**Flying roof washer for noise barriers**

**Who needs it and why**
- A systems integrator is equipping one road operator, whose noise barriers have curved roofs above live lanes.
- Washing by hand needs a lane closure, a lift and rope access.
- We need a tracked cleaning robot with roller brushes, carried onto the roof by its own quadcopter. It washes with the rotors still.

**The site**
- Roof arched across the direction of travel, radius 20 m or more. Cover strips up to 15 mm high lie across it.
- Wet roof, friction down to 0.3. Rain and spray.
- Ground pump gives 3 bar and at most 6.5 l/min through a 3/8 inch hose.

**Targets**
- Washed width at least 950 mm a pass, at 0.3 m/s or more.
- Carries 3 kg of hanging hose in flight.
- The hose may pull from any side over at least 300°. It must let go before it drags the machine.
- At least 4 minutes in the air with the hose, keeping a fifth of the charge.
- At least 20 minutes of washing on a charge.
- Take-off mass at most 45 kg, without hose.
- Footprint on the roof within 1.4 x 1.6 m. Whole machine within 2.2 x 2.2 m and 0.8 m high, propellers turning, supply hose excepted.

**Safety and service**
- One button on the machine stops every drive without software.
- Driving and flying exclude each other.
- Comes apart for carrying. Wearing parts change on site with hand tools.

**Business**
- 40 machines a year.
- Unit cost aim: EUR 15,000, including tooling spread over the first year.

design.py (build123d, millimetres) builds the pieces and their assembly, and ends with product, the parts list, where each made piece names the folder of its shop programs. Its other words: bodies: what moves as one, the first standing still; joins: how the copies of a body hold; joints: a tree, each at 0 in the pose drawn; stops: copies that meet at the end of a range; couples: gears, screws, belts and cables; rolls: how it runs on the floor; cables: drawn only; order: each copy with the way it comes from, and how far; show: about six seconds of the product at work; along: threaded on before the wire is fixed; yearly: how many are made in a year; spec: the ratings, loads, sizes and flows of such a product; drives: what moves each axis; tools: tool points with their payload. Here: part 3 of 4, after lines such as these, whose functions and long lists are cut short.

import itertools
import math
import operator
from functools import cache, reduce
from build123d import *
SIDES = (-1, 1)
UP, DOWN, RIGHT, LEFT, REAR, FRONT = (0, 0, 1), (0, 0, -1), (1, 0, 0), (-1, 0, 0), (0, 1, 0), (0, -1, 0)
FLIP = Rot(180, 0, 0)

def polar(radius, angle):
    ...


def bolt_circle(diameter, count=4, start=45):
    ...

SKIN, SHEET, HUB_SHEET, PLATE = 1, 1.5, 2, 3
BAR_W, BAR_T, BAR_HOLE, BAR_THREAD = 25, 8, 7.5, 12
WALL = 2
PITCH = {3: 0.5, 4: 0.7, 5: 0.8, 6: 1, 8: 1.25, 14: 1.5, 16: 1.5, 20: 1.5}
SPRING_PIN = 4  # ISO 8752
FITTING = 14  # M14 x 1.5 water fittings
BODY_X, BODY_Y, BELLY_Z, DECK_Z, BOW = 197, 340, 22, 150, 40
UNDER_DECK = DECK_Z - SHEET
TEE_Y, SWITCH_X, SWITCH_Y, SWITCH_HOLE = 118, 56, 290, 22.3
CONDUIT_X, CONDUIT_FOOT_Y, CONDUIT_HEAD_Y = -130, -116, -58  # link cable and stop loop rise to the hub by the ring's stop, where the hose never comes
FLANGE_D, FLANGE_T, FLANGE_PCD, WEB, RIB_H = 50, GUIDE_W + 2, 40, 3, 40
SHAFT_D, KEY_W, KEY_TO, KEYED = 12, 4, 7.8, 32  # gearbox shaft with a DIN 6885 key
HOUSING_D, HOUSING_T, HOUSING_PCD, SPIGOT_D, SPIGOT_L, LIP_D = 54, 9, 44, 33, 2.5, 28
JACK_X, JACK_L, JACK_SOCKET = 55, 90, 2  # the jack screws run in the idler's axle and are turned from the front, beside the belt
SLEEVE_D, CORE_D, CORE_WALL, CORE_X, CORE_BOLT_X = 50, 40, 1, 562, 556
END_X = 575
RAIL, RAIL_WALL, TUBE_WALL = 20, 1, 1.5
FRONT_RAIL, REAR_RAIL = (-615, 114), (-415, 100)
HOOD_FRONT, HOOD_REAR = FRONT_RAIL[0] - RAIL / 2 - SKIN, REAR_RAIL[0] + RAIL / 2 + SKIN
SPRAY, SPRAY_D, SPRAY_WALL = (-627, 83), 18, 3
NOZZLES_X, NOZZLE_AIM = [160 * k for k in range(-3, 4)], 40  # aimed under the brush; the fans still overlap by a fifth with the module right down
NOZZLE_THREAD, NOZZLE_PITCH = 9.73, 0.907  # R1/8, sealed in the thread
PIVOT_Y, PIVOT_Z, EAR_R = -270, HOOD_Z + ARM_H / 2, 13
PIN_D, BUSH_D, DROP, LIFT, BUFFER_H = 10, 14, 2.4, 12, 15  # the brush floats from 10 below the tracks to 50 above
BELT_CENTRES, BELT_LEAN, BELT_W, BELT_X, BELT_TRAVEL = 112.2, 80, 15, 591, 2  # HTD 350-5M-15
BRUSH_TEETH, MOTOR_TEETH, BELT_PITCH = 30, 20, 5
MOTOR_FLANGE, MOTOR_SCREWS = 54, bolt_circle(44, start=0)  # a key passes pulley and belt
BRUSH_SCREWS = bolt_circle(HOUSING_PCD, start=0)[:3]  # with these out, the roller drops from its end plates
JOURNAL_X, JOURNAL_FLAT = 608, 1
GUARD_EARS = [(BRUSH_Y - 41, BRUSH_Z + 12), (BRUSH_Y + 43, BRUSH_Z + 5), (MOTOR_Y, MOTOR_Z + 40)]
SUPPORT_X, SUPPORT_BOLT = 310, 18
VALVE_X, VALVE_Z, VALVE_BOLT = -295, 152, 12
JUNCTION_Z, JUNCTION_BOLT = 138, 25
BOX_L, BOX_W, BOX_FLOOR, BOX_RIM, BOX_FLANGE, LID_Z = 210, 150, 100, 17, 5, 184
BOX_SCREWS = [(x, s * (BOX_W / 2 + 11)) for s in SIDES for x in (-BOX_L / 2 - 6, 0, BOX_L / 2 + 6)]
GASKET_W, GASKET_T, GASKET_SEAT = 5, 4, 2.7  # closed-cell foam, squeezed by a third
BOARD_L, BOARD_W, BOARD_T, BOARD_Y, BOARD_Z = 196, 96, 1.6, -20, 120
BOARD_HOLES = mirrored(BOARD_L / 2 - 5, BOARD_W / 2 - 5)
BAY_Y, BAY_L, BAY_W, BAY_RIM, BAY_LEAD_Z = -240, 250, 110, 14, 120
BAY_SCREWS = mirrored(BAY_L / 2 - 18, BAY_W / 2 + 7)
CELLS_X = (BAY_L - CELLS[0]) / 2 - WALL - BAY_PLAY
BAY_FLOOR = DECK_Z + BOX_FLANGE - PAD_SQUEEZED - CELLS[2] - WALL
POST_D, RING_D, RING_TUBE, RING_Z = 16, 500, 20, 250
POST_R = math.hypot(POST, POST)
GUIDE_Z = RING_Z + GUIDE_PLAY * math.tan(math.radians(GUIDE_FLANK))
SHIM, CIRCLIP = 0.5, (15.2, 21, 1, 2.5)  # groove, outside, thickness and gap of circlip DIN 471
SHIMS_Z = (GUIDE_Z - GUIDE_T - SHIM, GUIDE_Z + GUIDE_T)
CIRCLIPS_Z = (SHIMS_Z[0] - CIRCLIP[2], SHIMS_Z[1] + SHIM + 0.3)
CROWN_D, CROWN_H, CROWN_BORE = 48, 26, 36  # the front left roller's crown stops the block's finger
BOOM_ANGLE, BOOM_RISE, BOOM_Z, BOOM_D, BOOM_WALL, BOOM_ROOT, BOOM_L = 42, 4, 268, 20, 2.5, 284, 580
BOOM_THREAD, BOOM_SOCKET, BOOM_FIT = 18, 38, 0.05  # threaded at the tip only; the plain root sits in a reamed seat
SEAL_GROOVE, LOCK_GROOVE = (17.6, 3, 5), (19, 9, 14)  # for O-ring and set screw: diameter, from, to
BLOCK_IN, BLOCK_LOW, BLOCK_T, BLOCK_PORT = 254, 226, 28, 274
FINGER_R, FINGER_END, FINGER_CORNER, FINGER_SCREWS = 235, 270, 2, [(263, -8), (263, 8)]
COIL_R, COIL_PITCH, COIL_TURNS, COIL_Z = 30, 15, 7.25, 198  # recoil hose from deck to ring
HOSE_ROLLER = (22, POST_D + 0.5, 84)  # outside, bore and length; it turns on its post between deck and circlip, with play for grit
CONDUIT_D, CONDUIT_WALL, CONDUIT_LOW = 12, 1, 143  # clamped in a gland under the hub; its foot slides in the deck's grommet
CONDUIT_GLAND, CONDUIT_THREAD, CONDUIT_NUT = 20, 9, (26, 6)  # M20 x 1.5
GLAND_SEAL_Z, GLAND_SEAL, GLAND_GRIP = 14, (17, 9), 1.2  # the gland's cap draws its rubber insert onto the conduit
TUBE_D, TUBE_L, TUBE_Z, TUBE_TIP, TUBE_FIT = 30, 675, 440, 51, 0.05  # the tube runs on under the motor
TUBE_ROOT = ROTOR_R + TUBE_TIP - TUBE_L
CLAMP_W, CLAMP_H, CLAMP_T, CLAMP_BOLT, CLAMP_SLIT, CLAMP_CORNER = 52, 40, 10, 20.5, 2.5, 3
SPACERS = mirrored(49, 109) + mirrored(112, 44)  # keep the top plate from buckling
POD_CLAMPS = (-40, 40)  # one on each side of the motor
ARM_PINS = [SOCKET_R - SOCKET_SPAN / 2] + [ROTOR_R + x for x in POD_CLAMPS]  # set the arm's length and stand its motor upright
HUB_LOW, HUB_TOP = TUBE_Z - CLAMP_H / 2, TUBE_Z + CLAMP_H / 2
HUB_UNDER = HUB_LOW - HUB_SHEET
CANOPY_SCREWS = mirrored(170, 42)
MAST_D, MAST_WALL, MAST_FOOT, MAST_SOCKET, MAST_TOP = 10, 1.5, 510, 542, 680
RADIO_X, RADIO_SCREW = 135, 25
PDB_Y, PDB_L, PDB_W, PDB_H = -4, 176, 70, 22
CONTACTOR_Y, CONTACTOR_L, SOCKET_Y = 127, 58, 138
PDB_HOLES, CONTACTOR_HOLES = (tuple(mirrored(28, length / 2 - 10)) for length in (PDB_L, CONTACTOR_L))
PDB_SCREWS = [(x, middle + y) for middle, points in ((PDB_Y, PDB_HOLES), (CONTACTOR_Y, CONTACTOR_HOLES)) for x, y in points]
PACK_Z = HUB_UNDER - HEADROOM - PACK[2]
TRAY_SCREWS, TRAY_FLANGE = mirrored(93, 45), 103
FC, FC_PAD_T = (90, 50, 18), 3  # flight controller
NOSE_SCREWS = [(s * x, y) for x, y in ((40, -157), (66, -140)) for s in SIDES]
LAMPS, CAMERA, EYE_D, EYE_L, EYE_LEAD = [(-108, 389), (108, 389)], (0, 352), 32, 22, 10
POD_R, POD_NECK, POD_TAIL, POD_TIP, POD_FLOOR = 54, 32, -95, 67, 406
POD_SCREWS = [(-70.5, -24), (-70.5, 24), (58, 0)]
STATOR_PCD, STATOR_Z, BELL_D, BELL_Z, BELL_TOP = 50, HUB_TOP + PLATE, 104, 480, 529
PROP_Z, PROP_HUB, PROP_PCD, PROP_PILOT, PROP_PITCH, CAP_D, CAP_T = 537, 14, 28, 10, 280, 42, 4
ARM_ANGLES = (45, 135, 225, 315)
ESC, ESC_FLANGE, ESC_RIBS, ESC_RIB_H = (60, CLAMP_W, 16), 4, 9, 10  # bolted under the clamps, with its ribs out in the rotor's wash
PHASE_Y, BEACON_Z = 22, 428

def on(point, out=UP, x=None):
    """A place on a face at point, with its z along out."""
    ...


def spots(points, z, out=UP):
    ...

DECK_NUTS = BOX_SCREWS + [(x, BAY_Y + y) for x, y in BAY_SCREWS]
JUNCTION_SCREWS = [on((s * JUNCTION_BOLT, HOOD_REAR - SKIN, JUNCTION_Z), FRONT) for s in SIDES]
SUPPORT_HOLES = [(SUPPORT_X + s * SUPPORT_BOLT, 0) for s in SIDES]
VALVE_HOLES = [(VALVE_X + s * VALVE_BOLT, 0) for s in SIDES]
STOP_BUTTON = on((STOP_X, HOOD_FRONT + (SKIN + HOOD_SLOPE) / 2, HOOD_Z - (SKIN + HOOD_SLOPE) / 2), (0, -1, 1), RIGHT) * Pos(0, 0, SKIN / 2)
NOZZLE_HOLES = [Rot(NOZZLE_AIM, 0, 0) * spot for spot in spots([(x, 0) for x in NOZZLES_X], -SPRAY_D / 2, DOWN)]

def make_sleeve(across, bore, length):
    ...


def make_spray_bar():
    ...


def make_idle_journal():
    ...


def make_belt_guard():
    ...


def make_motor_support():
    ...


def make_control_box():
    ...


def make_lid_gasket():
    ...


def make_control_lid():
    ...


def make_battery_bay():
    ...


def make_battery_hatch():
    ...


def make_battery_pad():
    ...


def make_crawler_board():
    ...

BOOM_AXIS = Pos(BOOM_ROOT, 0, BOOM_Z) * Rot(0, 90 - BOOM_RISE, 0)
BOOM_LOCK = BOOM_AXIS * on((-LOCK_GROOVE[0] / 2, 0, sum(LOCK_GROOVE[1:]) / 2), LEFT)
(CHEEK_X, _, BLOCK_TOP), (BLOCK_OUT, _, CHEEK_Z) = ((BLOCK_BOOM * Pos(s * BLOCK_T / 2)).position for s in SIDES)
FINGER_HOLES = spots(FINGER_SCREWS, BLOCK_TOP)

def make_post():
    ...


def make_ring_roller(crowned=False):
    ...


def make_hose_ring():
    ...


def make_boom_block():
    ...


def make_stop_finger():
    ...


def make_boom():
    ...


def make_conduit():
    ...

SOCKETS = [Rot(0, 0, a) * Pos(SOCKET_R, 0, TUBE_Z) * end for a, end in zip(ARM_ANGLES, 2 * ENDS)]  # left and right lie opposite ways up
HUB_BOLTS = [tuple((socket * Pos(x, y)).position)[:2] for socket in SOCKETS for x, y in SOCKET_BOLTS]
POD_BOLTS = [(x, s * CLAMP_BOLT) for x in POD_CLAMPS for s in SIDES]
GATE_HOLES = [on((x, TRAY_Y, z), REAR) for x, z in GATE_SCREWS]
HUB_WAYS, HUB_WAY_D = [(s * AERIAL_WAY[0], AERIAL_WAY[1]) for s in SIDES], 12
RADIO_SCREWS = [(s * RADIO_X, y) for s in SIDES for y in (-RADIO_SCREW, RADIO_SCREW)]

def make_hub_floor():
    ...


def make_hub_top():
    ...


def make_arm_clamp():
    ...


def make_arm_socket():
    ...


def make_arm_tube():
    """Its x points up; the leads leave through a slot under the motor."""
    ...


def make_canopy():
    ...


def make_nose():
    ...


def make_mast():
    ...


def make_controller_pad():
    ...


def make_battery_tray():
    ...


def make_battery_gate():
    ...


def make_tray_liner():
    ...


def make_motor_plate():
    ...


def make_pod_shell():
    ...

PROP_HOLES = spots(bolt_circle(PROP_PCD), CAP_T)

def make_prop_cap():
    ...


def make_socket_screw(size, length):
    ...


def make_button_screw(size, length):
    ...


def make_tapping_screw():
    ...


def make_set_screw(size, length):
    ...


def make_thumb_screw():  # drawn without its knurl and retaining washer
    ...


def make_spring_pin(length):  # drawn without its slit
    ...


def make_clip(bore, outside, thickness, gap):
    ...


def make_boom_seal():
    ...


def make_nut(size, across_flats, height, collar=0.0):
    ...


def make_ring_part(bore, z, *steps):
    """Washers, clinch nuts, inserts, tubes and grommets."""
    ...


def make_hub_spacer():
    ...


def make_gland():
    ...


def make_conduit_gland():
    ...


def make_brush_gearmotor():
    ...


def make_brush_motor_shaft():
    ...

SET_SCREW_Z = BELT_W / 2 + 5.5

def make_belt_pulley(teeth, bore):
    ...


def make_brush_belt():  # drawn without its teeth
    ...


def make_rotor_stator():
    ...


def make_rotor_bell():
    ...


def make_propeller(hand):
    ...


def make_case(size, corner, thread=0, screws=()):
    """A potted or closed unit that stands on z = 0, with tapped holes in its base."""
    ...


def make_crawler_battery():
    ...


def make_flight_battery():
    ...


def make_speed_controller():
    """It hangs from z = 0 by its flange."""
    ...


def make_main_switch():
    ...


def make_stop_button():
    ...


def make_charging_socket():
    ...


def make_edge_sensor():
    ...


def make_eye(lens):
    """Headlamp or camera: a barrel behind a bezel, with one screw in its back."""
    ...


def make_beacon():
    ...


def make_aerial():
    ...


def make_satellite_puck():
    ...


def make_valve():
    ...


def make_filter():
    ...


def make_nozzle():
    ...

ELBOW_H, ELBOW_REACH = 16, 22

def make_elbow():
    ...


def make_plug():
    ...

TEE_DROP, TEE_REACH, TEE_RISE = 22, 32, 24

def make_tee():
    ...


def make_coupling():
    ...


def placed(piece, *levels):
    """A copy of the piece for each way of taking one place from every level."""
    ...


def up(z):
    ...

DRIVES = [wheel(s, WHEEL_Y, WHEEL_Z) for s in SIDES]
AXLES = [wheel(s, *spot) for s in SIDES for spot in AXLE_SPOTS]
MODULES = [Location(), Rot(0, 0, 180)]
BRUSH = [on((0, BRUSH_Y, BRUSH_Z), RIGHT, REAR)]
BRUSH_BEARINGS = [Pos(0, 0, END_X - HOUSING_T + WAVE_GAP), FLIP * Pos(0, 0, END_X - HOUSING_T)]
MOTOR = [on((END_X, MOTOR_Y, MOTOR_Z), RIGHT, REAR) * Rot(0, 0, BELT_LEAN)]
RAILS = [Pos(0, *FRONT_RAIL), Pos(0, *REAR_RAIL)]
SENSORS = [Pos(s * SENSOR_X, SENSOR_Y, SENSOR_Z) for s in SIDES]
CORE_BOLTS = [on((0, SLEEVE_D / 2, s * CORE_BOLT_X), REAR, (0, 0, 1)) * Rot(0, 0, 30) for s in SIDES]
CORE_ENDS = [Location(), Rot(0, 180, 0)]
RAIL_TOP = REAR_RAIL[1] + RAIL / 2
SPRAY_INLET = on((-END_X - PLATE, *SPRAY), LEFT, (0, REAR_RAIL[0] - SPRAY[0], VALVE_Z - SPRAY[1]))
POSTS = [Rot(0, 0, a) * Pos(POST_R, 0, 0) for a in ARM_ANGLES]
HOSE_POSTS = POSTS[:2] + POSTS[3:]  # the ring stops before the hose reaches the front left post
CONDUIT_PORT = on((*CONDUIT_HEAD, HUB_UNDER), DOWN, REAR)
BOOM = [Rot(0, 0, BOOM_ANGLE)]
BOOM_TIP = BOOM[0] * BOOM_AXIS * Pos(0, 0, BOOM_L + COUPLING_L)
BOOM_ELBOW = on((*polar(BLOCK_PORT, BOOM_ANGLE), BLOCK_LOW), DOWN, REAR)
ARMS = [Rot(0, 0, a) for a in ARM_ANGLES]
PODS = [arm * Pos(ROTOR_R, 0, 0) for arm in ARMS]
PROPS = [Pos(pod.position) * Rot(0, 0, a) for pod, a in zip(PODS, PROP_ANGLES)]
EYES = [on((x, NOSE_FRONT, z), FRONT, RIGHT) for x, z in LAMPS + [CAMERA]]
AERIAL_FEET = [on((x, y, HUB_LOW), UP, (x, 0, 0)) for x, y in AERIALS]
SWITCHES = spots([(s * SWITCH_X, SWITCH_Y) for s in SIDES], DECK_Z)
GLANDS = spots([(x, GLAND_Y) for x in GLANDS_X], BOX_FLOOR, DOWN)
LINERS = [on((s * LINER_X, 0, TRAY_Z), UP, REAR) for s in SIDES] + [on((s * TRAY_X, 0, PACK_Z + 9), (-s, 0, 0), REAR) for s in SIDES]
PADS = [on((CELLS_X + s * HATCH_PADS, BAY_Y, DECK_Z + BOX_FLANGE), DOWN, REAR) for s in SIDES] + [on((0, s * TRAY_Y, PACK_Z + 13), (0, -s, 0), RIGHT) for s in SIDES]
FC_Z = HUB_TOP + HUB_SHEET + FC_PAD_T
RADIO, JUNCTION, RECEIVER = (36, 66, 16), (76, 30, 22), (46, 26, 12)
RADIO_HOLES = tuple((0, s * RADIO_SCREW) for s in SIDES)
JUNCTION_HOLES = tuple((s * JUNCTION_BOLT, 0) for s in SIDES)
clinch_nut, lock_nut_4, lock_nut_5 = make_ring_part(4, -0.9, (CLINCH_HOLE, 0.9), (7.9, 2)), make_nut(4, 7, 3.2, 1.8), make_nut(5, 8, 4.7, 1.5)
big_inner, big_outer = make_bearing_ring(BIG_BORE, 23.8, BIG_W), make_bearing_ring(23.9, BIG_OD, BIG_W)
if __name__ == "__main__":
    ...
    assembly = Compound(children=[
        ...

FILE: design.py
        *placed(make_idle_journal(), MODULES, BRUSH, CORE_ENDS[1:], up(CORE_X)),  # Idle journal
        *placed(make_socket_screw(5, 60), MODULES, BRUSH, CORE_BOLTS),  # Core bolt
        *placed(lock_nut_5, MODULES, BRUSH, CORE_BOLTS, [FLIP * Pos(0, 0, SLEEVE_D)]),  # Core nut
        *placed(big_inner, MODULES, BRUSH, BRUSH_BEARINGS),  # Large bearing inner
        *placed(big_outer, MODULES, BRUSH, BRUSH_BEARINGS),  # Large bearing outer
        *placed(make_button_screw(4, 10), MODULES, BRUSH, CORE_ENDS, spots(BRUSH_SCREWS, END_X + PLATE)),  # Housing screw
        *placed(make_brush_gearmotor(), MODULES, MOTOR),  # Brush gearmotor
        *placed(make_brush_motor_shaft(), MODULES, MOTOR),  # Brush motor shaft
        *placed(make_button_screw(4, 10), MODULES, MOTOR, spots(MOTOR_SCREWS, PLATE)),  # Brush motor screw
        *placed(make_motor_support(), MODULES, [Pos(SUPPORT_X, 0, 0)]),  # Motor support
        *placed(make_button_screw(4, 35), MODULES, RAILS[1:], spots(SUPPORT_HOLES, RAIL / 2 + 5)),  # Support bolt
        *placed(lock_nut_4, MODULES, RAILS[1:], spots(SUPPORT_HOLES, -RAIL / 2, DOWN)),  # Support nut
        *placed(make_belt_pulley(BRUSH_TEETH, SHAFT_D), MODULES, BRUSH, up(BELT_X)),  # Brush pulley
        *placed(make_belt_pulley(MOTOR_TEETH, 10), MODULES, MOTOR, up(BELT_X - END_X)),  # Motor pulley
        *placed(make_set_screw(4, 6), MODULES, [BRUSH[0] * on((0, SHAFT_D / 2 - JOURNAL_FLAT + 6, BELT_X + SET_SCREW_Z), REAR), MOTOR[0] * on((0, 5 - JOURNAL_FLAT + 6, BELT_X - END_X + SET_SCREW_Z), REAR)]),  # Set screw
        *placed(make_brush_belt(), MODULES, BRUSH, [Pos(0, 0, BELT_X) * Rot(0, 0, BELT_LEAN)]),  # Brush belt
        *placed(make_belt_guard(), MODULES, [Pos(END_X + PLATE, 0, 0)]),  # Belt guard
        *placed(make_button_screw(4, 10), MODULES, [on((END_X + 2 * PLATE, *ear), RIGHT) for ear in GUARD_EARS]),  # Guard screw
        *placed(clinch_nut, MODULES, [on((END_X, *ear), LEFT) for ear in GUARD_EARS]),  # Guard nut
        *placed(make_spray_bar(), MODULES, [Pos(0, *SPRAY)]),  # Spray bar
        *placed(make_nozzle(), MODULES, [Pos(0, *SPRAY)], NOZZLE_HOLES),  # Nozzle
        *placed(make_plug(), MODULES, [on((END_X + PLATE, *SPRAY), RIGHT)]),  # Spray plug
        *placed(make_elbow(), MODULES, [SPRAY_INLET]),  # Elbow
        *placed(make_valve(), MODULES, [Pos(VALVE_X, REAR_RAIL[0], RAIL_TOP)]),  # Water valve
        *placed(make_button_screw(4, 30), MODULES, RAILS[1:], spots(VALVE_HOLES, -RAIL / 2, DOWN)),  # Valve screw
        *placed(make_filter(), MODULES, [on((VALVE_X - 20, REAR_RAIL[0], VALVE_Z), LEFT)]),  # Water filter
        *placed(make_case(JUNCTION, 4, 4, JUNCTION_HOLES), MODULES, [on((0, HOOD_REAR, JUNCTION_Z), REAR, RIGHT)]),  # Junction block
        *placed(make_button_screw(4, 8), MODULES, JUNCTION_SCREWS),  # Junction screw
        *placed(make_edge_sensor(), MODULES, SENSORS),  # Edge sensor
        *placed(make_nut(12, 18, 6), MODULES, SENSORS, [Location(), FLIP * Pos(0, 0, PLATE)]),  # Sensor nut

        Location() * make_control_box(),  # Control box-1
        *placed(make_gland(), GLANDS),  # Gland
        *placed(make_nut(16, 20, 5), GLANDS, [FLIP * Pos(0, 0, 3)]),  # Gland nut
        Pos(0, BOARD_Y, BOARD_Z) * make_crawler_board(),  # Crawler board-1
        *placed(make_tapping_screw(), [Pos(0, BOARD_Y, 0)], spots(BOARD_HOLES, BOARD_Z + BOARD_T)),  # Board screw
        Pos(0, 0, DECK_Z + BOX_FLANGE - GASKET_SEAT) * make_lid_gasket(),  # Lid gasket-1
        Pos(0, 0, DECK_Z + BOX_FLANGE) * make_control_lid(),  # Control lid-1
        on((0, 0, LID_Z - WALL), DOWN, RIGHT) * make_case(RECEIVER, 3),  # Crawler receiver-1
        *placed(make_button_screw(4, 16), spots(BOX_SCREWS, DECK_Z + 2 * BOX_FLANGE)),  # Lid screw
        Pos(0, BAY_Y, 0) * make_battery_bay(),  # Battery bay-1
        Pos(CELLS_X, BAY_Y, BAY_FLOOR + WALL) * make_crawler_battery(),  # Crawler battery-1
        Pos(0, BAY_Y, DECK_Z + BOX_FLANGE) * make_battery_hatch(),  # Battery hatch-1
        *placed(make_battery_pad(), PADS),  # Battery pad
        *placed(make_thumb_screw(), [Pos(0, BAY_Y, 0)], spots(BAY_SCREWS, DECK_Z + BOX_FLANGE + SHEET)),  # Hatch screw
        SWITCHES[0] * make_main_switch(),  # Main switch-1
        SWITCHES[1] * make_charging_socket(),  # Charging socket-1
        MODULES[1] * STOP_BUTTON * make_stop_button(),  # Stop button-1
        *placed(make_nut(22, 27, 5), [switch * FLIP * Pos(0, 0, SHEET) for switch in SWITCHES] + [MODULES[1] * STOP_BUTTON * FLIP * Pos(0, 0, SKIN)]),  # Switch nut
        Pos(0, TEE_Y, UNDER_DECK) * make_tee(),  # Water tee-1
        Pos(0, TEE_Y, DECK_Z) * make_nut(16, 20, 5),  # Gland nut-8

        *placed(make_post(), POSTS, up(DECK_Z)),  # Post
        *placed(make_socket_screw(8, 25), POSTS, up(UNDER_DECK - BAR_T), [FLIP]),  # Post foot screw
        *placed(make_sleeve(*HOSE_ROLLER), HOSE_POSTS, up(DECK_Z + HOSE_ROLLER[2])),  # Hose roller
        *placed(make_ring_roller(), [post * FLIP * Pos(0, 0, -GUIDE_Z) for post in POSTS] + [post * Pos(0, 0, GUIDE_Z) for post in POSTS[:2] + POSTS[3:]]),  # Ring roller
        POSTS[2] * Pos(0, 0, GUIDE_Z) * make_ring_roller(crowned=True),  # Stop roller-1
        *placed(make_ring_part(POST_D + 0.1, 0, (22, SHIM)), [Pos(0, 0, z) for z in SHIMS_Z], POSTS),  # Roller shim
        *placed(make_clip(*CIRCLIP), [Pos(0, 0, z) for z in CIRCLIPS_Z], POSTS),  # Roller circlip
        *placed(make_button_screw(8, 20), POSTS, up(HUB_LOW)),  # Post head screw
        BOOM[0] * Pos(0, 0, RING_Z) * make_hose_ring(),  # Hose ring-1
        BOOM[0] * make_boom_block(),  # Boom block-1
        BOOM[0] * Pos(0, 0, BLOCK_TOP) * make_stop_finger(),  # Stop finger-1
        *placed(make_button_screw(4, 10), BOOM, FINGER_HOLES, up(PLATE)),  # Finger screw
        BOOM[0] * BOOM_AXIS * make_boom(),  # Boom-1
        BOOM[0] * BOOM_AXIS * Pos(0, 0, sum(SEAL_GROOVE[1:]) / 2) * make_boom_seal(),  # Boom seal-1
        BOOM[0] * BOOM_LOCK * Pos(0, 0, 6) * make_set_screw(4, 6),  # Boom screw-1
        BOOM[0] * BOOM_AXIS * Pos(0, 0, BOOM_L) * make_coupling(),  # Hose coupling-1
        BOOM_ELBOW * make_elbow(),  # Elbow-3

        Pos(0, 0, HUB_UNDER) * make_hub_floor(),  # Hub floor-1
        Pos(0, 0, HUB_TOP) * make_hub_top(),  # Hub top-1
        *placed(clinch_nut, spots(HUB_BOLTS, HUB_UNDER, DOWN) + spots(TRAY_SCREWS, HUB_LOW)),  # Hub nut
        *placed(make_ring_part(7, -1.5, (15, 1.5), (HUB_WAY_D, HUB_SHEET), (14.5, 1.5)), spots(HUB_WAYS, HUB_UNDER)),  # Hub grommet
        CONDUIT_PORT * make_conduit_gland(),  # Conduit gland-1
        CONDUIT_PORT * make_ring_part(CONDUIT_D - GLAND_GRIP, GLAND_SEAL_Z, GLAND_SEAL),  # Conduit seal-1
        CONDUIT_PORT * FLIP * Pos(0, 0, HUB_SHEET) * make_nut(CONDUIT_GLAND, *CONDUIT_NUT),  # Conduit nut-1

        Pos(CONDUIT_X, 0, 0) * make_conduit(),  # Conduit-1
        *placed(make_socket_screw(4, 50), spots(HUB_BOLTS, HUB_TOP + HUB_SHEET)),  # Hub bolt
        *placed(make_arm_tube(), ARMS, [on((TUBE_ROOT, 0, TUBE_Z), RIGHT, UP)]),  # Arm tube
        *placed(make_spring_pin(CLAMP_H), ARMS, [Pos(r, 0, HUB_TOP) for r in ARM_PINS]),  # Arm pin
        *placed(make_arm_socket(), SOCKETS),  # Arm socket
        *placed(make_arm_clamp(), PODS, [Pos(x, 0, TUBE_Z) for x in POD_CLAMPS]),  # Arm clamp
        *placed(make_hub_spacer(), spots(SPACERS, HUB_LOW)),  # Hub spacer
        *placed(make_button_screw(4, 10), spots(SPACERS, HUB_UNDER, DOWN) + spots(SPACERS, HUB_TOP + HUB_SHEET)),  # Spacer screw
        Location() * make_canopy(),  # Canopy-1
        *placed(make_ring_part(4, -6, (5, 6)), spots(CANOPY_SCREWS, HUB_LOW, DOWN)),  # Canopy insert
        *placed(make_button_screw(4, 8), spots(CANOPY_SCREWS, HUB_UNDER, DOWN)),  # Canopy screw
        Pos(0, 0, MAST_FOOT) * make_mast(),  # Mast-1
        Pos(0, 0, MAST_TOP) * make_satellite_puck(),  # Satellite puck-1
        Pos(0, 0, FC_Z - FC_PAD_T) * make_controller_pad(),  # Controller pad-1
        Pos(0, 0, FC_Z) * make_case(FC, 6),  # Flight controller-1
        Pos(0, PDB_Y, HUB_LOW) * make_case((PDB_W, PDB_L, PDB_H), 4, 3, PDB_HOLES),  # Power module-1
        Pos(0, CONTACTOR_Y, HUB_LOW) * make_case((PDB_W, CONTACTOR_L, PDB_H), 4, 3, CONTACTOR_HOLES),  # Flight contactor-1
        *placed(make_case(RADIO, 3, 3, RADIO_HOLES), spots([(s * RADIO_X, 0) for s in SIDES], HUB_LOW)),  # Radio module
        *placed(make_button_screw(3, 8), spots(PDB_SCREWS + RADIO_SCREWS, HUB_UNDER, DOWN)),  # Module screw
        *placed(make_aerial(), AERIAL_FEET),  # Aerial
        *placed(make_nut(6, 10, 3), AERIAL_FEET, [FLIP * Pos(0, 0, HUB_SHEET)]),  # Aerial nut
        Location() * make_nose(),  # Nose-1
        *placed(make_tapping_screw(), spots(NOSE_SCREWS, HUB_LOW)),  # Nose screw
        *placed(make_eye(34), EYES[:2]),  # Headlamp
        EYES[2] * make_eye(18),  # Camera-1
        *placed(make_button_screw(4, 10), EYES, [FLIP * Pos(0, 0, EYE_L + 3)]),  # Eye screw
        Location() * make_battery_tray(),  # Battery tray-1
        *placed(make_button_screw(4, 8), spots(TRAY_SCREWS, HUB_UNDER - SHEET, DOWN)),  # Tray screw
        *placed(make_tray_liner(), LINERS),  # Tray liner
        Pos(0, 0, PACK_Z) * make_flight_battery(),  # Flight battery-1
        Location() * make_battery_gate(),  # Battery gate-1
        *placed(clinch_nut, GATE_HOLES, [FLIP * Pos(0, 0, SHEET)]),  # Gate nut
        *placed(make_thumb_screw(), GATE_HOLES, up(HUB_SHEET)),  # Gate screw

        *placed(make_motor_plate(), PODS, up(HUB_TOP)),  # Motor plate
        *placed(make_socket_screw(4, 50), PODS, spots(POD_BOLTS, HUB_LOW - ESC_FLANGE, DOWN)),  # Pod bolt
        *placed(clinch_nut, PODS, spots(POD_BOLTS, STATOR_Z)),  # Pod nut
        *placed(make_rotor_stator(), PODS, up(STATOR_Z)),  # Rotor motor stator
        *placed(make_rotor_bell(), PROPS, up(BELL_Z)),  # Rotor motor bell
        *placed(make_button_screw(4, 10), PODS, spots(bolt_circle(STATOR_PCD), HUB_TOP, DOWN)),  # Stator screw
        *placed(make_pod_shell(), PODS),  # Pod shell
        *placed(make_tapping_screw(), PODS, spots(POD_SCREWS, STATOR_Z)),  # Shell screw
        *placed(make_speed_controller(), PODS, up(HUB_LOW)),  # Speed controller
        *placed(make_beacon(), PODS, [on((POD_TIP, 0, BEACON_Z), RIGHT)]),  # Beacon
        *placed(make_propeller(1), PROPS[0::2], up(PROP_Z + PROP_HUB / 2)),  # Propeller CCW
        *placed(make_propeller(-1), PROPS[1::2], up(PROP_Z + PROP_HUB / 2)),  # Propeller CW
        *placed(make_prop_cap(), PROPS, up(PROP_Z + PROP_HUB)),  # Propeller cap
        *placed(make_socket_screw(4, 25), PROPS, up(PROP_Z + PROP_HUB), PROP_HOLES),  # Propeller screw
    ])


# ---------------------------------------------------------------- product
def lot(piece, k, count=1):
    """The names in the k-th lot of so many copies."""
    return [f"{piece}-{k * count + n + 1}" for n in range(count)]


def one(piece, k=0):
    return lot(piece, k)[0]


def lots(k, counts):
    return [name for piece, count in counts.items() for name in lot(piece, k, count)]


def bearing(size, k):
    return [one(f"{size} bearing inner", k), one(f"{size} bearing outer", k)]


def put(names, way=UP, travel=60):
    return {"put": [names] if isinstance(names, str) else names, "from": list(way), "travel": travel}


def group(name, first, *steps):
    return {"group": name, "steps": [{"put": [first]}, *steps]}


def back(way):
    return tuple(-v for v in way)


def made(folder, material, finish):
    return {"folder": folder, "material": material, "finish": finish}


def bought(name, finish="stainless steel", grams=None, *threads, material=None):
    more = {"grams": grams, "threads": list(threads), "material": material}
    return {"bought": name, "finish": finish, **{word: value for word, value in more.items() if value}}


def thread(male, d, start, end, pitch=None):
    return {"male": male, "d": d, "pitch": pitch or PITCH[d], "from": list(start), "to": list(end)}


def tapped(d, points, depth, z=0):
    return [thread(False, d, (x, y, z), (x, y, z + depth)) for x, y in points]


def hinge(name, parent, place, **words):
    return {"name": name, "type": "hinge", "on": parent, "moves": name, "at": list(place.position), "axis": list(place.z_axis.direction), **words}


def cable(d, finish, *stretches):
    """A cable along straight runs with rounded corners; a stretch is a body, a frame and corners in that frame."""
    corners = [(body, (frame * Pos(corner)).position) for body, frame, *points in stretches for corner in points]
    ways = [(b - a).normalized() for (_, a), (_, b) in itertools.pairwise(corners)]
    through = [(*corners[0], ways[0])]
    for (body, corner), before, after in zip(corners[1:], ways, ways[1:]):
        reach = 3.2 * d * math.tan(math.radians(before.get_angle(after)) / 2)
        through += [(body, corner - before * reach, before), (body, corner + after * reach, after)]
    through.append((*corners[-1], ways[-1]))
    return {"d": d, "finish": finish, "through": [[body, list(point), list(way)] for body, point, way in through]}


def recoil_hose(finish):
    """Up from the tee into a coil along x, which leaves at its top for the elbow on the ring."""
    through = [("frame", (0, TEE_Y, UNDER_DECK + TEE_RISE), UP)]
    for angle in range(0, round(360 * COIL_TURNS) + 1, 45):
        y, z = polar(COIL_R, angle)
        through.append(("frame", (COIL_PITCH * angle / 360, TEE_Y + COIL_R - y, COIL_Z + z), Vector(COIL_PITCH / (2 * math.pi), z, y).normalized()))
    end, mouth = through[-1][1], (BOOM_ELBOW * Pos(ELBOW_REACH, 0, ELBOW_H)).position
    bow = (mouth.X - end[0]) / 2
    through += [("frame", (end[0] + 2, mouth.Y, end[2] - 8), REAR), ("hose ring", (mouth.X - bow, mouth.Y + bow, mouth.Z + 4), RIGHT), ("hose ring", mouth, FRONT)]
    return {"d": 10, "finish": finish, "through": [[body, list(point), list(way)] for body, point, way in through]}


SHEET_ALLOY, BAR_ALLOY, TUBE_ALLOY, SHAFT_ALLOY = "aluminium 5052-H32", "aluminium 6061-T6", "aluminium 6063-T6", "aluminium 7075-T6"
SILVER, BLACK, ANODISED, DARK, RUBBER = "aluminium", "#17181b paint", "#17181b anodised aluminium", "#26282e plastic", "black rubber"
TRACK_MOTOR = "brushless gear motor 24 V 60 W, 45:1, with driver (speed and direction inputs, two Hall outputs, 7 A limit) and spring brake, IP65"
BRUSH_MOTOR = "brushless gear motor 24 V 150 W, 5:1, with driver (speed and direction inputs, Hall output, 15 A limit), IP65"
ROTOR_MOTOR = "outrunner motor 9625, 110 rpm/V, 44.4 V 5000 W, 94 A continuous"
TUBE_GLAND = "cable gland M20 x 1.5, clamping 7 to 13, IP68"
THUMB_SCREW = bought("captive knurled screw M4 x 12, A2", "stainless steel", 7, thread(True, 4, (0, 0, 0), (0, 0, -12)))
STANDARD = {
    "ISO7380 M3x8": ["Module screw"],
    "ISO7380 M4x8": ["Pan screw", "Junction screw", "Canopy screw", "Tray screw"],
    "ISO7380 M4x10": ["Deck screw", "Housing screw", "Brush motor screw", "Guard screw", "Eye screw", "Stator screw", "Spacer screw", "Finger screw"],
    "ISO7380 M4x12": ["Bar screw", "Tension bar screw"], "ISO7380 M4x16": ["Lid screw"], "ISO7380 M4x20": ["Gearmotor screw"],
    "ISO7380 M4x30": ["Hood bolt", "Valve screw"], "ISO7380 M4x35": ["Support bolt"],
    "ISO7380 M5x30": ["Arm bolt"],
    "ISO7380 M6x12": ["Axle screw", "Pivot screw"], "ISO7380 M6x16": ["Rail screw"], "ISO7380 M8x20": ["Post head screw"],
    "ISO4762 M4x20": ["Pulley bolt"], "ISO4762 M4x25": ["Propeller screw"], "ISO4762 M4x50": ["Hub bolt", "Pod bolt"],
    "ISO4762 M5x60": ["Core bolt"], "ISO4762 M8x25": ["Post foot screw"],
    "ISO4017 M5x50": ["Height screw"], "ISO4026 M4x6": ["Set screw", "Key screw", "Boom screw"],
    "TAPPING 3.5x13": ["Board screw", "Nose screw", "Shell screw"],
    "CLINCH M4": ["Deck nut", "Pan nut", "Guard nut", "Hub nut", "Gate nut", "Pod nut"], "DIN6799 6": ["Idler clip"],
    "ISO10511 M4": ["Hood nut", "Support nut", "Pulley nut"], "ISO7040 M5": ["Arm nut", "Core nut"],
    "ISO4032 M5": ["Height nut"], "ISO4035 M6": ["Aerial nut"], "ISO4035 M12x1": ["Sensor nut"],
    "BEARING 6804": ["Large bearing inner", "Large bearing outer"], "BEARING 6801": ["Small bearing inner", "Small bearing outer"],
}
pieces = {
    "Deck": made("deck", SHEET_ALLOY, SILVER),
    "Side plate": made("side_plate", BAR_ALLOY, SILVER),
    "Belly pan": made("belly_pan", SHEET_ALLOY, SILVER),
    "Post bar": made("post_bar", BAR_ALLOY, SILVER),
    "End bar": made("end_bar", BAR_ALLOY, SILVER),
    "Track plate": made("track_plate", BAR_ALLOY, SILVER),
    "Tension bar": made("tension_bar", BAR_ALLOY, SILVER),
    "Pulley half": made("pulley_half", "PA12", DARK),
    "Drive hub": made("drive_hub", SHAFT_ALLOY, SILVER),
    "Idler hub": made("idler_hub", BAR_ALLOY, SILVER),
    "Axle": made("axle", SHAFT_ALLOY, SILVER),
    "Axle spacer": made("axle_spacer", BAR_ALLOY, SILVER),
    "Idler axle": made("idler_axle", SHAFT_ALLOY, SILVER),
    "Idler spacer": made("idler_spacer", BAR_ALLOY, SILVER),
    "Road roller": made("road_roller", "acetal (POM)", "black plastic"),
    "Bearing housing": made("bearing_housing", BAR_ALLOY, SILVER),
    "Motor ring": made("motor_ring", BAR_ALLOY, SILVER),
    "Hood": made("hood", SHEET_ALLOY, SILVER),
    "Rear hood": made("rear_hood", SHEET_ALLOY, SILVER),
    "Front rail": made("front_rail", TUBE_ALLOY, "#8b8d90 paint"),
    "Rear rail": made("rear_rail", TUBE_ALLOY, SILVER),
    "Idle end plate": made("idle_end_plate", SHEET_ALLOY, BLACK),
    "Drive end plate": made("drive_end_plate", SHEET_ALLOY, BLACK),
    "Brush arm": made("brush_arm", TUBE_ALLOY, "#6f7075 paint"),
    "Rail insert": made("rail_insert", BAR_ALLOY, SILVER),
    "Rail sleeve": made("rail_sleeve", BAR_ALLOY, SILVER),
    "Arm sleeve": made("arm_sleeve", BAR_ALLOY, SILVER),
    "Pivot pin": made("pivot_pin", "stainless steel 303", "stainless steel"),
    "Pivot bush": made("pivot_bush", "acetal (POM)", "black plastic"),
    "Brush core": made("brush_core", TUBE_ALLOY, SILVER),
    "Drive journal": made("drive_journal", SHAFT_ALLOY, SILVER),
    "Idle journal": made("idle_journal", SHAFT_ALLOY, SILVER),
    "Motor support": made("motor_support", "PA12", "black plastic"),
    "Belt guard": made("belt_guard", "PA12", DARK),
    "Spray bar": made("spray_bar", BAR_ALLOY, SILVER),
    "Control box": made("control_box", "PA12", "#c9cacc plastic"),
    "Control lid": made("control_lid", "PA12", "#c9cacc plastic"),
    "Lid gasket": made("lid_gasket", "foam", "black foam"),
    "Crawler board": made("crawler_board", "FR4", "green"),
    "Battery bay": made("battery_bay", "PA12", DARK),
    "Battery hatch": made("battery_hatch", SHEET_ALLOY, "#55575b paint"),
    "Battery pad": made("battery_pad", "foam", "black foam"),
    "Post": made("post", BAR_ALLOY, ANODISED),
    "Ring roller": made("ring_roller", "acetal (POM)", "black plastic"),
    "Stop roller": made("stop_roller", "acetal (POM)", "black plastic"),
    "Hose ring": made("hose_ring", BAR_ALLOY, "white paint"),
    "Boom block": made("boom_block", BAR_ALLOY, "white paint"),
    "Stop finger": made("stop_finger", BAR_ALLOY, SILVER),
    "Boom": made("boom", BAR_ALLOY, "#45474c paint") | {"threads": [thread(True, BOOM_D, (0, 0, BOOM_L - BOOM_THREAD), (0, 0, BOOM_L))]},
    "Hub floor": made("hub_floor", BAR_ALLOY, BLACK),
    "Hub top": made("hub_top", BAR_ALLOY, "#f2f3f5 paint"),
    "Arm socket": made("arm_socket", BAR_ALLOY, ANODISED),
    "Arm clamp": made("arm_clamp", BAR_ALLOY, ANODISED),
    "Canopy": made("canopy", "PA12", "#363943 plastic"),
    "Nose": made("nose", "PA12", "#1b1c1f plastic"),
    "Mast": made("mast", TUBE_ALLOY, BLACK),
    "Controller pad": made("controller_pad", "foam", "black foam"),
    "Battery tray": made("battery_tray", SHEET_ALLOY, BLACK),
    "Tray liner": made("tray_liner", "PET", "black plastic"),
    "Battery gate": made("battery_gate", SHEET_ALLOY, BLACK),
    "Motor plate": made("motor_plate", BAR_ALLOY, BLACK),
    "Pod shell": made("pod_shell", "PA12", "#1b1c1f plastic"),
    "Propeller cap": made("propeller_cap", BAR_ALLOY, BLACK),
    "Conduit": made("conduit", TUBE_ALLOY, ANODISED),
    "Hose roller": made("hose_roller", "acetal (POM)", "black plastic"),

    **{piece: bought(name) for name, kinds in STANDARD.items() for piece in kinds},
    "Jack screw": bought(f"fully threaded socket cap screw M5 x {JACK_L} with locking patch, A2", "stainless steel", 13, thread(True, 5, (0, 0, 0), (0, 0, -JACK_L))),
    **dict.fromkeys(("Hatch screw", "Gate screw"), THUMB_SCREW),
    **{piece: bought(f"spring pin ISO 8752 {SPRING_PIN} x {length}, A2", material="stainless steel 304") for piece, length in (("Pulley pin", FLANGE_T + 2 * WEB), ("Rail pin", RAIL), ("Arm pin", CLAMP_H))},
    "Wave washer": bought("wave washer 26.5 x 31.5 x 0.3 for bearing 6804", material="stainless spring steel 301") | {"flexible": True},
    "Roller circlip": bought("circlip DIN 471 16 x 1", material="stainless spring steel 301") | {"flexible": True},
    "Roller shim": bought("shim ring DIN 988 16 x 22 x 0.5", material="stainless steel 304"),
    "Boom seal": bought("ORING 17.5x1.5", RUBBER, material="rubber EPDM"),
    "Canopy insert": bought("INSERT M4x6", "brass"),
    **dict.fromkeys(("Gland", "Trunk gland"), bought("GLAND M16", "black plastic")),
    "Buffer": bought(f"FOOT 20x{BUFFER_H}", RUBBER),
    **dict.fromkeys(("Gland nut", "Trunk gland nut"), bought("lock nut M16 x 1.5", "black plastic", 1.5, *tapped(16, [(0, 0)], 5), material="PA6")),
    "Conduit gland": bought(TUBE_GLAND, "black plastic", 8, thread(True, CONDUIT_GLAND, (0, 0, 0), (0, 0, -CONDUIT_THREAD)), material="PA6"),
    "Conduit seal": bought(TUBE_GLAND, RUBBER, 1.5, material="rubber EPDM"),
    "Conduit nut": bought("lock nut M20 x 1.5", "black plastic", 2, *tapped(CONDUIT_GLAND, [(0, 0)], CONDUIT_NUT[1]), material="PA6"),
    "Switch nut": bought("panel nut M22 x 1", "stainless steel", 8, thread(False, 22, (0, 0, 0), (0, 0, 5), 1)),
    "Grommet": bought("rubber grommet 12 x 18", RUBBER, 2, material="rubber EPDM"),
    "Hub grommet": bought("rubber grommet 7 x 12", RUBBER, 1, material="rubber EPDM"),
    "Arm cap": bought("ribbed cap for tube 30 x 20", "black plastic", 3, material="HDPE"),
    "Track belt": bought("timing belt T10-1400 x 100 with guide strip and 40 Shore A tread", "#3f7a55 rubber", 960, material="rubber"),
    "Track gearmotor": bought(TRACK_MOTOR, "#303236 paint", 1100, *tapped(4, bolt_circle(HOUSING_PCD), -11)),
    "Track motor shaft": bought(TRACK_MOTOR, "stainless steel", 55),
    "Brush gearmotor": bought(BRUSH_MOTOR, SILVER, 900, *tapped(4, MOTOR_SCREWS, -10)),
    "Brush motor shaft": bought(BRUSH_MOTOR, "stainless steel", 35),
    "Brush pulley": bought("timing pulley HTD 30-5M-15, bore 12", SILVER, 80, thread(False, 4, (0, 12, SET_SCREW_Z), (0, 6, SET_SCREW_Z)), material=BAR_ALLOY),
    "Motor pulley": bought("timing pulley HTD 20-5M-15, bore 10", SILVER, 36, thread(False, 4, (0, 12, SET_SCREW_Z), (0, 5, SET_SCREW_Z)), material=BAR_ALLOY),
    "Brush belt": bought("timing belt HTD 350-5M-15", RUBBER, 20, material="rubber"),
    "Bristle sleeve": bought("roller brush sleeve 150 x 1100, bore 40, nylon 0.25", "#121214 plastic", 680, material="PA6"),
    "Nozzle": bought("flat fan nozzle R1/8, 110 degrees, 0.4 l/min at 3 bar", "stainless steel", 9, thread(True, NOZZLE_THREAD, (0, 0, 0), (0, 0, -6), NOZZLE_PITCH)),
    "Spray plug": bought("screw plug DIN 908 M14 x 1.5", "stainless steel", 19, thread(True, FITTING, (0, 0, 0), (0, 0, -12))),
    "Elbow": bought("push-in swivel elbow M14 x 1.5 for tube 10", "black plastic", 24, thread(True, FITTING, (0, 0, 0), (0, 0, -13))),
    "Water valve": bought("solenoid valve 24 V 5 W, normally closed, G1/4, IP65", "black plastic", 140, *tapped(4, [(s * VALVE_BOLT, 0) for s in SIDES], 12), thread(False, 13.16, (-20, 0, VALVE_Z - RAIL_TOP), (-9, 0, VALVE_Z - RAIL_TOP), 1.337)),
    "Water filter": bought("in-line filter G1/4, 100 mesh", SILVER, 95, thread(True, 13.16, (0, 0, 0), (0, 0, -10), 1.337)),
    "Water tee": bought("push-in bulkhead tee M16 x 1.5 for tube 10", "black plastic", 30, thread(True, 16, (0, 0, 0), (0, 0, 14))),
    "Hose coupling": bought("breakaway hose coupling M20 x 1.5 for 3/8 hose, releases at 70 N", "#b8483f paint", 70, thread(False, BOOM_D, (0, 0, -18), (0, 0, 0)), material=BAR_ALLOY),
    "Junction block": bought("four-way junction block 24 V 20 A, IP67", "black plastic", 70, *tapped(4, JUNCTION_HOLES, 8)),
    "Edge sensor": bought("ultrasonic sensor M12, 24 V 0.5 W, IP67", "#2b2c30 paint", 22, thread(True, 12, (0, 0, -50), (0, 0, 12), 1)),
    "Main switch": bought("rotary main switch 22 mm, 32 V 60 A, with auxiliary contact, IP67", "black plastic", 90, thread(True, 22, (0, 0, 0), (0, 0, -14), 1)),
    "Charging socket": bought("two-pole charging socket 22 mm, 32 V 10 A, with fuse and cap, IP67", "black plastic", 25, thread(True, 22, (0, 0, 0), (0, 0, -14), 1)),
    "Stop button": bought("emergency stop button 22 mm, two NC contacts 60 V 3 A, IP67", "#c0281e plastic", 40, thread(True, 22, (0, 0, 0), (0, 0, -14), 1)),
    "Crawler battery": bought("LiFePO4 battery 25.6 V 10 Ah, 50 A, with lifting strap, plug, protection board and thermistor, IP67", "#2a4f8f plastic", 2000),
    "Crawler receiver": bought("nine-channel radio receiver 5 V 0.3 W", "black plastic", 15),
    "Hub spacer": bought("hexagon spacer M4 x 40, female at both ends", SILVER, 4, *tapped(4, [(0, 0)], 12), *tapped(4, [(0, 0)], -12, CLAMP_H), material=BAR_ALLOY),
    "Arm tube": bought("carbon fibre tube 30 x 27 x 675 with an insulating glass outer ply, ground, drilled and slotted by its maker", "#18191c plastic", 140),
    "Rotor motor stator": bought(ROTOR_MOTOR, BLACK, 590, *tapped(4, bolt_circle(STATOR_PCD), 10)),
    "Rotor motor bell": bought(ROTOR_MOTOR, "#26272b paint", 360, *tapped(4, bolt_circle(PROP_PCD), -10, PROP_Z - BELL_Z)),
    "Speed controller": bought("potted motor controller 44.4 V 120 A in a ribbed aluminium case, IP67", BLACK, 140),
    "Propeller CCW": bought("carbon propeller 34 x 11, counter-clockwise", "#4b4d50 plastic", 150),
    "Propeller CW": bought("carbon propeller 34 x 11, clockwise", "#4b4d50 plastic", 150),
    "Beacon": bought("LED navigation lamp 12 V 1 W", "#b9f5d0 plastic", 7),
    "Flight battery": bought("lithium polymer battery 44.4 V 16 Ah 30 C in a hard case with handle, protection board and thermistor, IP65", "#1d1e22 plastic", 4000),
    "Flight contactor": bought("solid-state contactor 60 V 500 A with precharge, sealed battery socket and stop loop input, potted, IP67", BLACK, 150, *tapped(3, CONTACTOR_HOLES, 8)),
    "Power module": bought("power distribution module 44.4 V 500 A with fuse and 12 V and 5 V converters, potted, IP67", BLACK, 260, *tapped(3, PDB_HOLES, 8)),
    "Flight controller": bought("flight controller with inertial unit and vented barometer, 5 V 3 W, IP67", "#d07a2a plastic", 75),
    "Radio module": bought("radio link module 12 V 4 W, potted, IP67", SILVER, 45, *tapped(3, RADIO_HOLES, 8)),
    "Aerial": bought("stub aerial 2.4 GHz, bulkhead M6", "black plastic", 14, thread(True, 6, (0, 0, 0), (0, 0, -9))),
    "Satellite puck": bought("RTK satellite receiver with compass, 5 V 1 W, IP67", "white plastic", 48),
    "Headlamp": bought("LED headlamp 12 V 5 W, IP67", "#f4f2ea plastic", 40, *tapped(4, [(0, 0)], 9, -EYE_L)),
    "Camera": bought("camera 12 V 2 W, IP67", "black plastic", 35, *tapped(4, [(0, 0)], 9, -EYE_L)),
}

# Screws without a lock nut take medium threadlocker and water threads take sealant; neither is listed
bodies, joints, joins, couples, drives, stops, cables, order = {"frame": ["Deck-1"]}, [], [], [], [], [], [], []
SIDE_NAMES, MODULE_NAMES = ("left", "right"), ("front", "rear")

# The deck with its bars, posts, boxes and switches
joins += [[nut, "Deck-1", "press"] for nut in lot("Deck nut", 0, len(DECK_NUTS))] + [[b, "Deck-1", "glue"] for b in lot("Buffer", 0, 4)]
joins += [[nut, "Belly pan-1", "press"] for nut in lot("Pan nut", 0, 8)]
joins += [["Crawler receiver-1", "Control lid-1", "glue"]] + [[pad, "Battery hatch-1", "glue"] for pad in lot("Battery pad", 0, 2)]
order += [
    {"put": ["Deck-1"]}, put(lot("Deck nut", 0, len(DECK_NUTS)), DOWN), put(lot("Post bar", 0, 2) + lot("End bar", 0, 2), DOWN), put(lot("Deck screw", 0, 6)),
    put(lot("Post", 0, 4)), put(lot("Post foot screw", 0, 4), DOWN),
    put(lot("Buffer", 0, 4)), put("Grommet-3"), put(["Main switch-1", "Charging socket-1"]), put(lot("Switch nut", 0, 2), DOWN), put("Water tee-1", DOWN), put("Gland nut-8"),
    group("control box", "Control box-1", put(lot("Gland", 0, 7), DOWN), put(lot("Gland nut", 0, 7), UP, 70), put("Crawler board-1"), put(lot("Board screw", 0, 4)), put("Lid gasket-1")),
    put("@control box", UP, 220), group("lid", "Control lid-1", put("Crawler receiver-1", DOWN)), put("@lid", UP, 140), put(lot("Lid screw", 0, 6), UP, 140),
    put("Battery bay-1", UP, 240),
]

# The two track units
PULLEY = {"Pulley half": 2, "Pulley pin": 1, "Pulley bolt": 4, "Pulley nut": 4}
for k, (side, s) in enumerate(zip(SIDE_NAMES, SIDES)):
    out, inward, drive, idler = (s, 0, 0), (-s, 0, 0), f"{side} track", f"{side} idler"
    wheels = [(idler, one("Idler hub", k))] + [(f"{side} roller {n + 1}", roller) for n, roller in enumerate(lot("Road roller", k, 3))]
    axles, spacers, clips = lot("Idler axle", k) + lot("Axle", k, 3), lot("Idler spacer", k, 2) + lot("Axle spacer", k, 6), lot("Idler clip", k, 2)
    bodies[drive] = lots(k, PULLEY | {"Drive hub": 1, "Key screw": 1, "Track motor shaft": 1, "Large bearing inner": 2})
    joints.append(hinge(drive, "frame", on(DRIVES[k].position, RIGHT)))
    joins += [[ring, one("Drive hub", k), "press"] for ring in lot("Large bearing inner", k, 2)] + [[clip, axles[0], "snap"] for clip in clips]
    joins += [[one("Pulley pin", n), piece, "press"] for n, hub in ((k, "Drive hub"), (k + 2, "Idler hub")) for piece in lot(hub, k) + lot("Pulley half", n, 2)]
    drives.append({"joint": drive, "by": [one("Track gearmotor", k), one("Track motor shaft", k)], "rated": 6.9, "peak": 14, "speed": 400, "brake": True})
    pulley = lambda n: [put(one("Pulley pin", n), out), put(one("Pulley half", 2 * n), out, 70), put(one("Pulley half", 2 * n + 1), inward, 70), put(lot("Pulley bolt", n, 4), out, 80), put(lot("Pulley nut", n, 4), inward, 80)]
    order.append(group(f"{side} drive wheel", one("Drive hub", k), *pulley(k), put(bearing("Large", 2 * k), out), put(bearing("Large", 2 * k + 1), inward)))
    for n, (name, hub) in enumerate(wheels):
        axle = 4 * k + n
        bodies[name] = [hub] + lot("Small bearing outer", axle, 2) + (lots(k + 2, PULLEY) if name == idler else [])
        joints.append(hinge(name, "frame", on(AXLES[axle].position, RIGHT)))
        joins += [[ring, hub, "press"] for ring in lot("Small bearing outer", axle, 2)] + [[ring, axles[n], "press"] for ring in lot("Small bearing inner", axle, 2)]
        order.append(group(name, hub, *(pulley(k + 2) if name == idler else []), put(axles[n], out, 140), put(bearing("Small", 2 * axle), out), put(bearing("Small", 2 * axle + 1), inward),
                           put(spacers[2 * n], out), put(spacers[2 * n + 1], inward)))
    couples += [{"follows": name, "drive": drive, "between": [rim, one("Pulley half", 2 * k)], "belt": one("Track belt", k)} for name, rim in [(idler, one("Pulley half", 2 * k + 4))] + wheels[1:]]
    bar_screws, chassis_screws = lot("Tension bar screw", k, 8), lot("Bar screw", 0, 16)
    by_end = [bar_screws[2 * e::4] + bar_screws[2 * e + 1::4] for e in (0, 1)]
    order += [
        group(f"{side} outer plate", one("Track plate", k), put(one("Bearing housing", k), inward), put(lot("Housing screw", k, 4), out), put(one("Wave washer", k), inward)),
        group(f"{side} track unit", one("Side plate", k), put(lots(k, {"Track gearmotor": 1, "Track motor shaft": 1}), inward), put(one("Motor ring", k), out), put(lot("Gearmotor screw", k, 4), out),
              *[put(f"@{name}", out, 150) for name in (f"{side} drive wheel", *dict(wheels))], put(lot("Tension bar", k, 2), out, 140), put(one("Key screw", k), REAR),
              put(lot("Axle screw", k, 6)[1::2] + by_end[1 - k], inward, 200), put(f"@{side} outer plate", out), put(lot("Axle screw", k, 6)[0::2] + by_end[k], out), put(clips, FRONT, 20),
              {"put": lot("Track belt", k), "in_place": "wound"},  # an endless belt, slipped on from the side with the idler slid back
              put(lot("Jack screw", k, 2), FRONT, 140)),
        put(f"@{side} track unit", out, 200), put(chassis_screws[2 * k::4] + chassis_screws[2 * k + 1::4], out, 160),
    ]
order += [
    group("pan", "Belly pan-1", put(lot("Pan nut", 0, 4), RIGHT, 20), put(lot("Pan nut", 1, 4), LEFT, 20), put("Trunk gland-1", REAR), put("Trunk gland-2", FRONT),
          put(["Grommet-1", "Trunk gland nut-1"], FRONT), put(["Grommet-2", "Grommet-4", "Trunk gland nut-2"], REAR)),
    put("@pan", DOWN, 160), put(lot("Pan screw", 0, 4), LEFT, 150), put(lot("Pan screw", 1, 4), RIGHT, 150), put(lot("Pan screw", 4, 2), FRONT), put(lot("Pan screw", 5, 2), REAR),
]

# The two brush modules
for k, (end, frame) in enumerate(zip(MODULE_NAMES, MODULES)):
    arm, brush, motor = f"{end} arm", f"{end} brush", f"{end} brush motor"
    ahead, driven = ((FRONT, RIGHT), (REAR, LEFT))[k]
    behind, idle, hood = back(ahead), back(driven), ("Hood-1", "Rear hood-1")[k]
    housing_screws = lot("Housing screw", 0, 20)[8 + 6 * k:14 + 6 * k]
    button = [] if end == "front" else [put("Grommet-5", behind), put("Stop button-1", (0, 1, 1)), put("Switch nut-3", (0, -1, -1), 40)]
    bodies[arm] = [hood] + [step["put"][0] for step in button] + lots(k, {
        "Front rail": 1, "Rear rail": 1, "Rail sleeve": 10, "Arm sleeve": 6, "Rail insert": 4, "Rail pin": 4, "Rail screw": 4, "Hood bolt": 6, "Hood nut": 6, "Idle end plate": 1, "Drive end plate": 1, "Brush arm": 2, "Arm cap": 4,
        "Arm bolt": 4, "Arm nut": 4, "Height screw": 2, "Height nut": 4, "Pivot bush": 2, "Brush gearmotor": 1, "Brush motor screw": 4, "Motor support": 1, "Support bolt": 2, "Support nut": 2,
        "Brush belt": 1, "Belt guard": 1, "Guard screw": 3, "Guard nut": 3, "Spray bar": 1, "Nozzle": len(NOZZLES_X), "Spray plug": 1, "Elbow": 1, "Water valve": 1, "Valve screw": 2, "Water filter": 1,
        "Junction block": 1, "Junction screw": 2, "Edge sensor": 2, "Sensor nut": 4}) + lot("Bearing housing", k + 1, 2) + lots(k + 2, {"Wave washer": 1, "Large bearing outer": 2}) + housing_screws
    bodies[brush] = lots(k, {"Brush core": 1, "Bristle sleeve": 1, "Drive journal": 1, "Idle journal": 1, "Core bolt": 2, "Core nut": 2, "Brush pulley": 1}) + lot("Large bearing inner", k + 2, 2) + lot("Set screw", 2 * k)
    bodies[motor] = lots(k, {"Brush motor shaft": 1, "Motor pulley": 1}) + lot("Set screw", 2 * k + 1)
    # The module's weight presses the bristles on with 50 N; it hangs on its height screws in flight and over dips.
    joints += [hinge(arm, "frame", frame * on((0, PIVOT_Y, PIVOT_Z), LEFT), range=[-DROP, LIFT], holds_by="load"), hinge(brush, arm, frame * BRUSH[0]), hinge(motor, arm, frame * MOTOR[0])]
    stops += [{"joint": arm, "at": -DROP, "between": [one("Height screw", 2 * k), "Deck-1"]}, {"joint": arm, "at": LIFT, "between": [one("Arm cap", 4 * k + 1), one("Buffer", 2 * k)]}]
    couples.append({"follows": motor, "drive": brush, "between": [one("Motor pulley", k), one("Brush pulley", k)], "belt": one("Brush belt", k)})
    drives.append({"joint": brush, "by": [one("Brush gearmotor", k), one("Brush motor shaft", k)], "rated": 3.1, "peak": 6, "speed": 2400})
    rails, arms, inserts, rail_screws = (one("Front rail", k), one("Rear rail", k)), lot("Brush arm", k, 2), lot("Rail insert", k, 4), lot("Rail screw", k, 4)
    journals, housings, sleeves = (one("Drive journal", k), one("Idle journal", k)), lot("Bearing housing", k + 1, 2), lot("Rail sleeve", k, 10)
    joins += [[journal, one("Brush core", k), "glue"] for journal in journals] + [[cap, arms[n // 2], "press"] for n, cap in enumerate(lot("Arm cap", k, 4))]
    joins += [[*pair, "press"] for pair in (*zip(lot("Pivot bush", k, 2), arms), *zip(lot("Large bearing inner", k + 2, 2), journals), *zip(lot("Rail pin", k, 4), inserts))]
    joins += [[nut, one("Drive end plate", k), "press"] for nut in lot("Guard nut", k, 3)]
    joins.append([one("Large bearing outer", 4 + 2 * k), housings[0], "glue"])  # retaining compound: this bearing locates the roller, and the sleeve comes off over the other
    order += [
        *[group(f"{end} arm {n + 1}", arms[n], put(lot("Arm sleeve", 2 * k + n, 3)), put(one("Pivot bush", 2 * k + n), way), put(one("Arm cap", 4 * k + 2 * n), ahead), put(one("Arm cap", 4 * k + 2 * n + 1), behind)) for n, way in enumerate((idle, driven))],
        group(f"{end} idle housing", housings[1], put(one("Wave washer", k + 2), driven)),
        group(f"{end} roller", one("Brush core", k), put(journals[0], driven), put(journals[1], idle), put(one("Bristle sleeve", k), idle, 1150), put(lot("Core bolt", k, 2), UP, 130), put(lot("Core nut", k, 2), DOWN),
              put(bearing("Large", 4 + 2 * k), driven), put(bearing("Large", 5 + 2 * k), idle), put(housings[0], driven), put(f"@{end} idle housing", idle)),
        group(f"{end} drive end", one("Drive end plate", k), put(lot("Guard nut", k, 3), idle), put(lots(k, {"Brush gearmotor": 1, "Brush motor shaft": 1}), idle), put(lot("Brush motor screw", k, 4)[0::2], driven)),
        group(f"{end} spray bar", one("Spray bar", k), put(lot("Nozzle", k, len(NOZZLES_X)), (frame * NOZZLE_HOLES[0]).z_axis.direction)),
        group(f"{end} module", hood, *button, put(list(rails), DOWN), put(inserts[0::2], idle), put(inserts[1::2], driven), put(lot("Rail pin", k, 4)), put(sleeves[:3], behind, 30), put(sleeves[3:6], ahead, 30), put(sleeves[6:]),
              put(lot("Hood bolt", 2 * k, 3), ahead), put(lot("Hood bolt", 2 * k + 1, 3), behind), put(lot("Hood nut", 2 * k, 3), behind, 30), put(lot("Hood nut", 2 * k + 1, 3), ahead, 30),
              put(one("Junction block", k), behind), put(lot("Junction screw", k, 2), ahead, 30), put(f"@{end} arm 1"), put(f"@{end} arm 2"), put(lot("Arm bolt", k, 4)), put(lot("Arm nut", k, 4), DOWN, 30),
              put(lot("Height nut", k, 4)[1::2], DOWN), put(lot("Height screw", k, 2), DOWN, 120), put(lot("Height nut", k, 4)[0::2]),
              put(one("Water valve", k)), put(lot("Valve screw", k, 2), DOWN), put(one("Water filter", k), idle, 280),
              put(one("Idle end plate", k), idle), put(rail_screws[0::2], idle), put(f"@{end} spray bar", DOWN, 80), put(f"@{end} drive end", driven, 300), put(rail_screws[1::2], driven),
              put(one("Spray plug", k), driven), put(one("Elbow", k), idle), put(f"@{end} roller", DOWN, 160), put(housing_screws[:3], driven), put(housing_screws[3:], idle),
              {"put": lot("Motor support", k), "path": [[14 * v for v in idle], [0, 0, 140]]}, put(lot("Support bolt", k, 2), UP, 140), put(lot("Support nut", k, 2), DOWN),
              put(lots(k, {"Brush pulley": 1, "Motor pulley": 1}), driven), put(one("Set screw", 2 * k), UP, 30), put(one("Set screw", 2 * k + 1), (frame * MOTOR[0] * Rot(-90, 0, 0)).z_axis.direction, 60),
              {"put": lot("Brush belt", k), "in_place": "wound"},  # an endless belt that goes on together with its pulleys
              put(lot("Brush motor screw", k, 4)[1::2], driven), put(one("Belt guard", k), driven), put(lot("Guard screw", k, 3), driven),
              put(lot("Sensor nut", k, 4)[0::2]), put(lot("Edge sensor", k, 2), UP, 120), put(lot("Sensor nut", k, 4)[1::2], DOWN)),
        put(f"@{end} module", UP, 300), put(one("Pivot pin", 2 * k), driven), put(one("Pivot pin", 2 * k + 1), idle), put(one("Pivot screw", 2 * k), idle), put(one("Pivot screw", 2 * k + 1), driven),
    ]

# The hose ring on its rollers
FINGER_TIP = Vector(FINGER_R + FINGER_CORNER, BLOCK_T / 2 - FINGER_CORNER)
RING_GAP = math.degrees(math.atan2(FINGER_TIP.Y, FINGER_TIP.X) + math.acos((FINGER_TIP.length**2 + POST_R**2 - (CROWN_D / 2 + FINGER_CORNER)**2) / (2 * FINGER_TIP.length * POST_R)))
RING_RANGE = [round(ARM_ANGLES[2] - 360 + RING_GAP - BOOM_ANGLE, 1), round(ARM_ANGLES[2] - RING_GAP - BOOM_ANGLE, 1)]
LOWER_CONES, UPPER_CONES = lot("Ring roller", 0, 4), ["Ring roller-5", "Ring roller-6", "Stop roller-1", "Ring roller-7"]
bodies["hose ring"] = lots(0, {"Hose ring": 1, "Boom block": 1, "Stop finger": 1, "Finger screw": 2, "Boom": 1, "Boom seal": 1, "Boom screw": 1, "Hose coupling": 1}) + ["Elbow-3"]
joints.append(hinge("hose ring", "frame", Pos(0, 0, RING_Z), range=RING_RANGE))
stops += [{"joint": "hose ring", "at": at, "between": ["Stop finger-1", "Stop roller-1"]} for at in RING_RANGE]
joins.append(["Boom block-1", "Hose ring-1", "weld"])  # TIG fillets; the hoop's own butt weld is not listed
joins += [[clip, one("Post", n % 4), "snap"] for n, clip in enumerate(lot("Roller circlip", 0, 8))]
for k, (post, lower, upper) in enumerate(zip(POSTS, LOWER_CONES, UPPER_CONES)):
    bodies[f"ring roller {k + 1}"] = [lower, upper]
    joints.append(hinge(f"ring roller {k + 1}", "frame", post * Pos(0, 0, GUIDE_Z)))
    couples.append({"follows": f"ring roller {k + 1}", "drive": "hose ring", "between": [lower, "Hose ring-1"], "friction": True})
for k, post in enumerate(HOSE_POSTS):
    bodies[f"hose roller {k + 1}"] = lot("Hose roller", k)
    joints.append(hinge(f"hose roller {k + 1}", "frame", post * Pos(0, 0, COIL_Z)))
along_boom = BOOM_TIP.z_axis.direction

order += [
    put(lot("Hose roller", 0, len(HOSE_POSTS)), UP, 280), put(lot("Roller circlip", 0, 4), UP, 200), put(lot("Roller shim", 0, 4), UP, 200), put(LOWER_CONES, UP, 200),
    group("ring", "Hose ring-1", put("Boom block-1", (*polar(1, BOOM_ANGLE), 0)), put("Elbow-3", DOWN)), put("@ring", UP, 240),
    put(UPPER_CONES, UP, 200), put(lot("Roller shim", 1, 4), UP, 200), put(lot("Roller circlip", 1, 4), UP, 200), put("Stop finger-1"), put(lot("Finger screw", 0, 2)),
    group("boom", "Boom-1", put("Boom seal-1", back(along_boom)), put("Hose coupling-1", along_boom)), put("@boom", along_boom), put("Boom screw-1", (BOOM[0] * BOOM_LOCK).z_axis.direction),
]

# The hub, its arms and rotors
joins += [[nut, "Hub floor-1", "press"] for nut in lot("Hub nut", 0, len(HUB_BOLTS + TRAY_SCREWS))] + [[nut, "Battery tray-1", "press"] for nut in lot("Gate nut", 0, 2)]
joins += [[liner, "Battery tray-1", "glue"] for liner in lot("Tray liner", 0, 4) + ["Battery pad-3"]] + [["Battery pad-4", "Battery gate-1", "glue"]]
joins += [[insert, "Canopy-1", "press"] for insert in lot("Canopy insert", 0, 4)]  # knurled and melted in
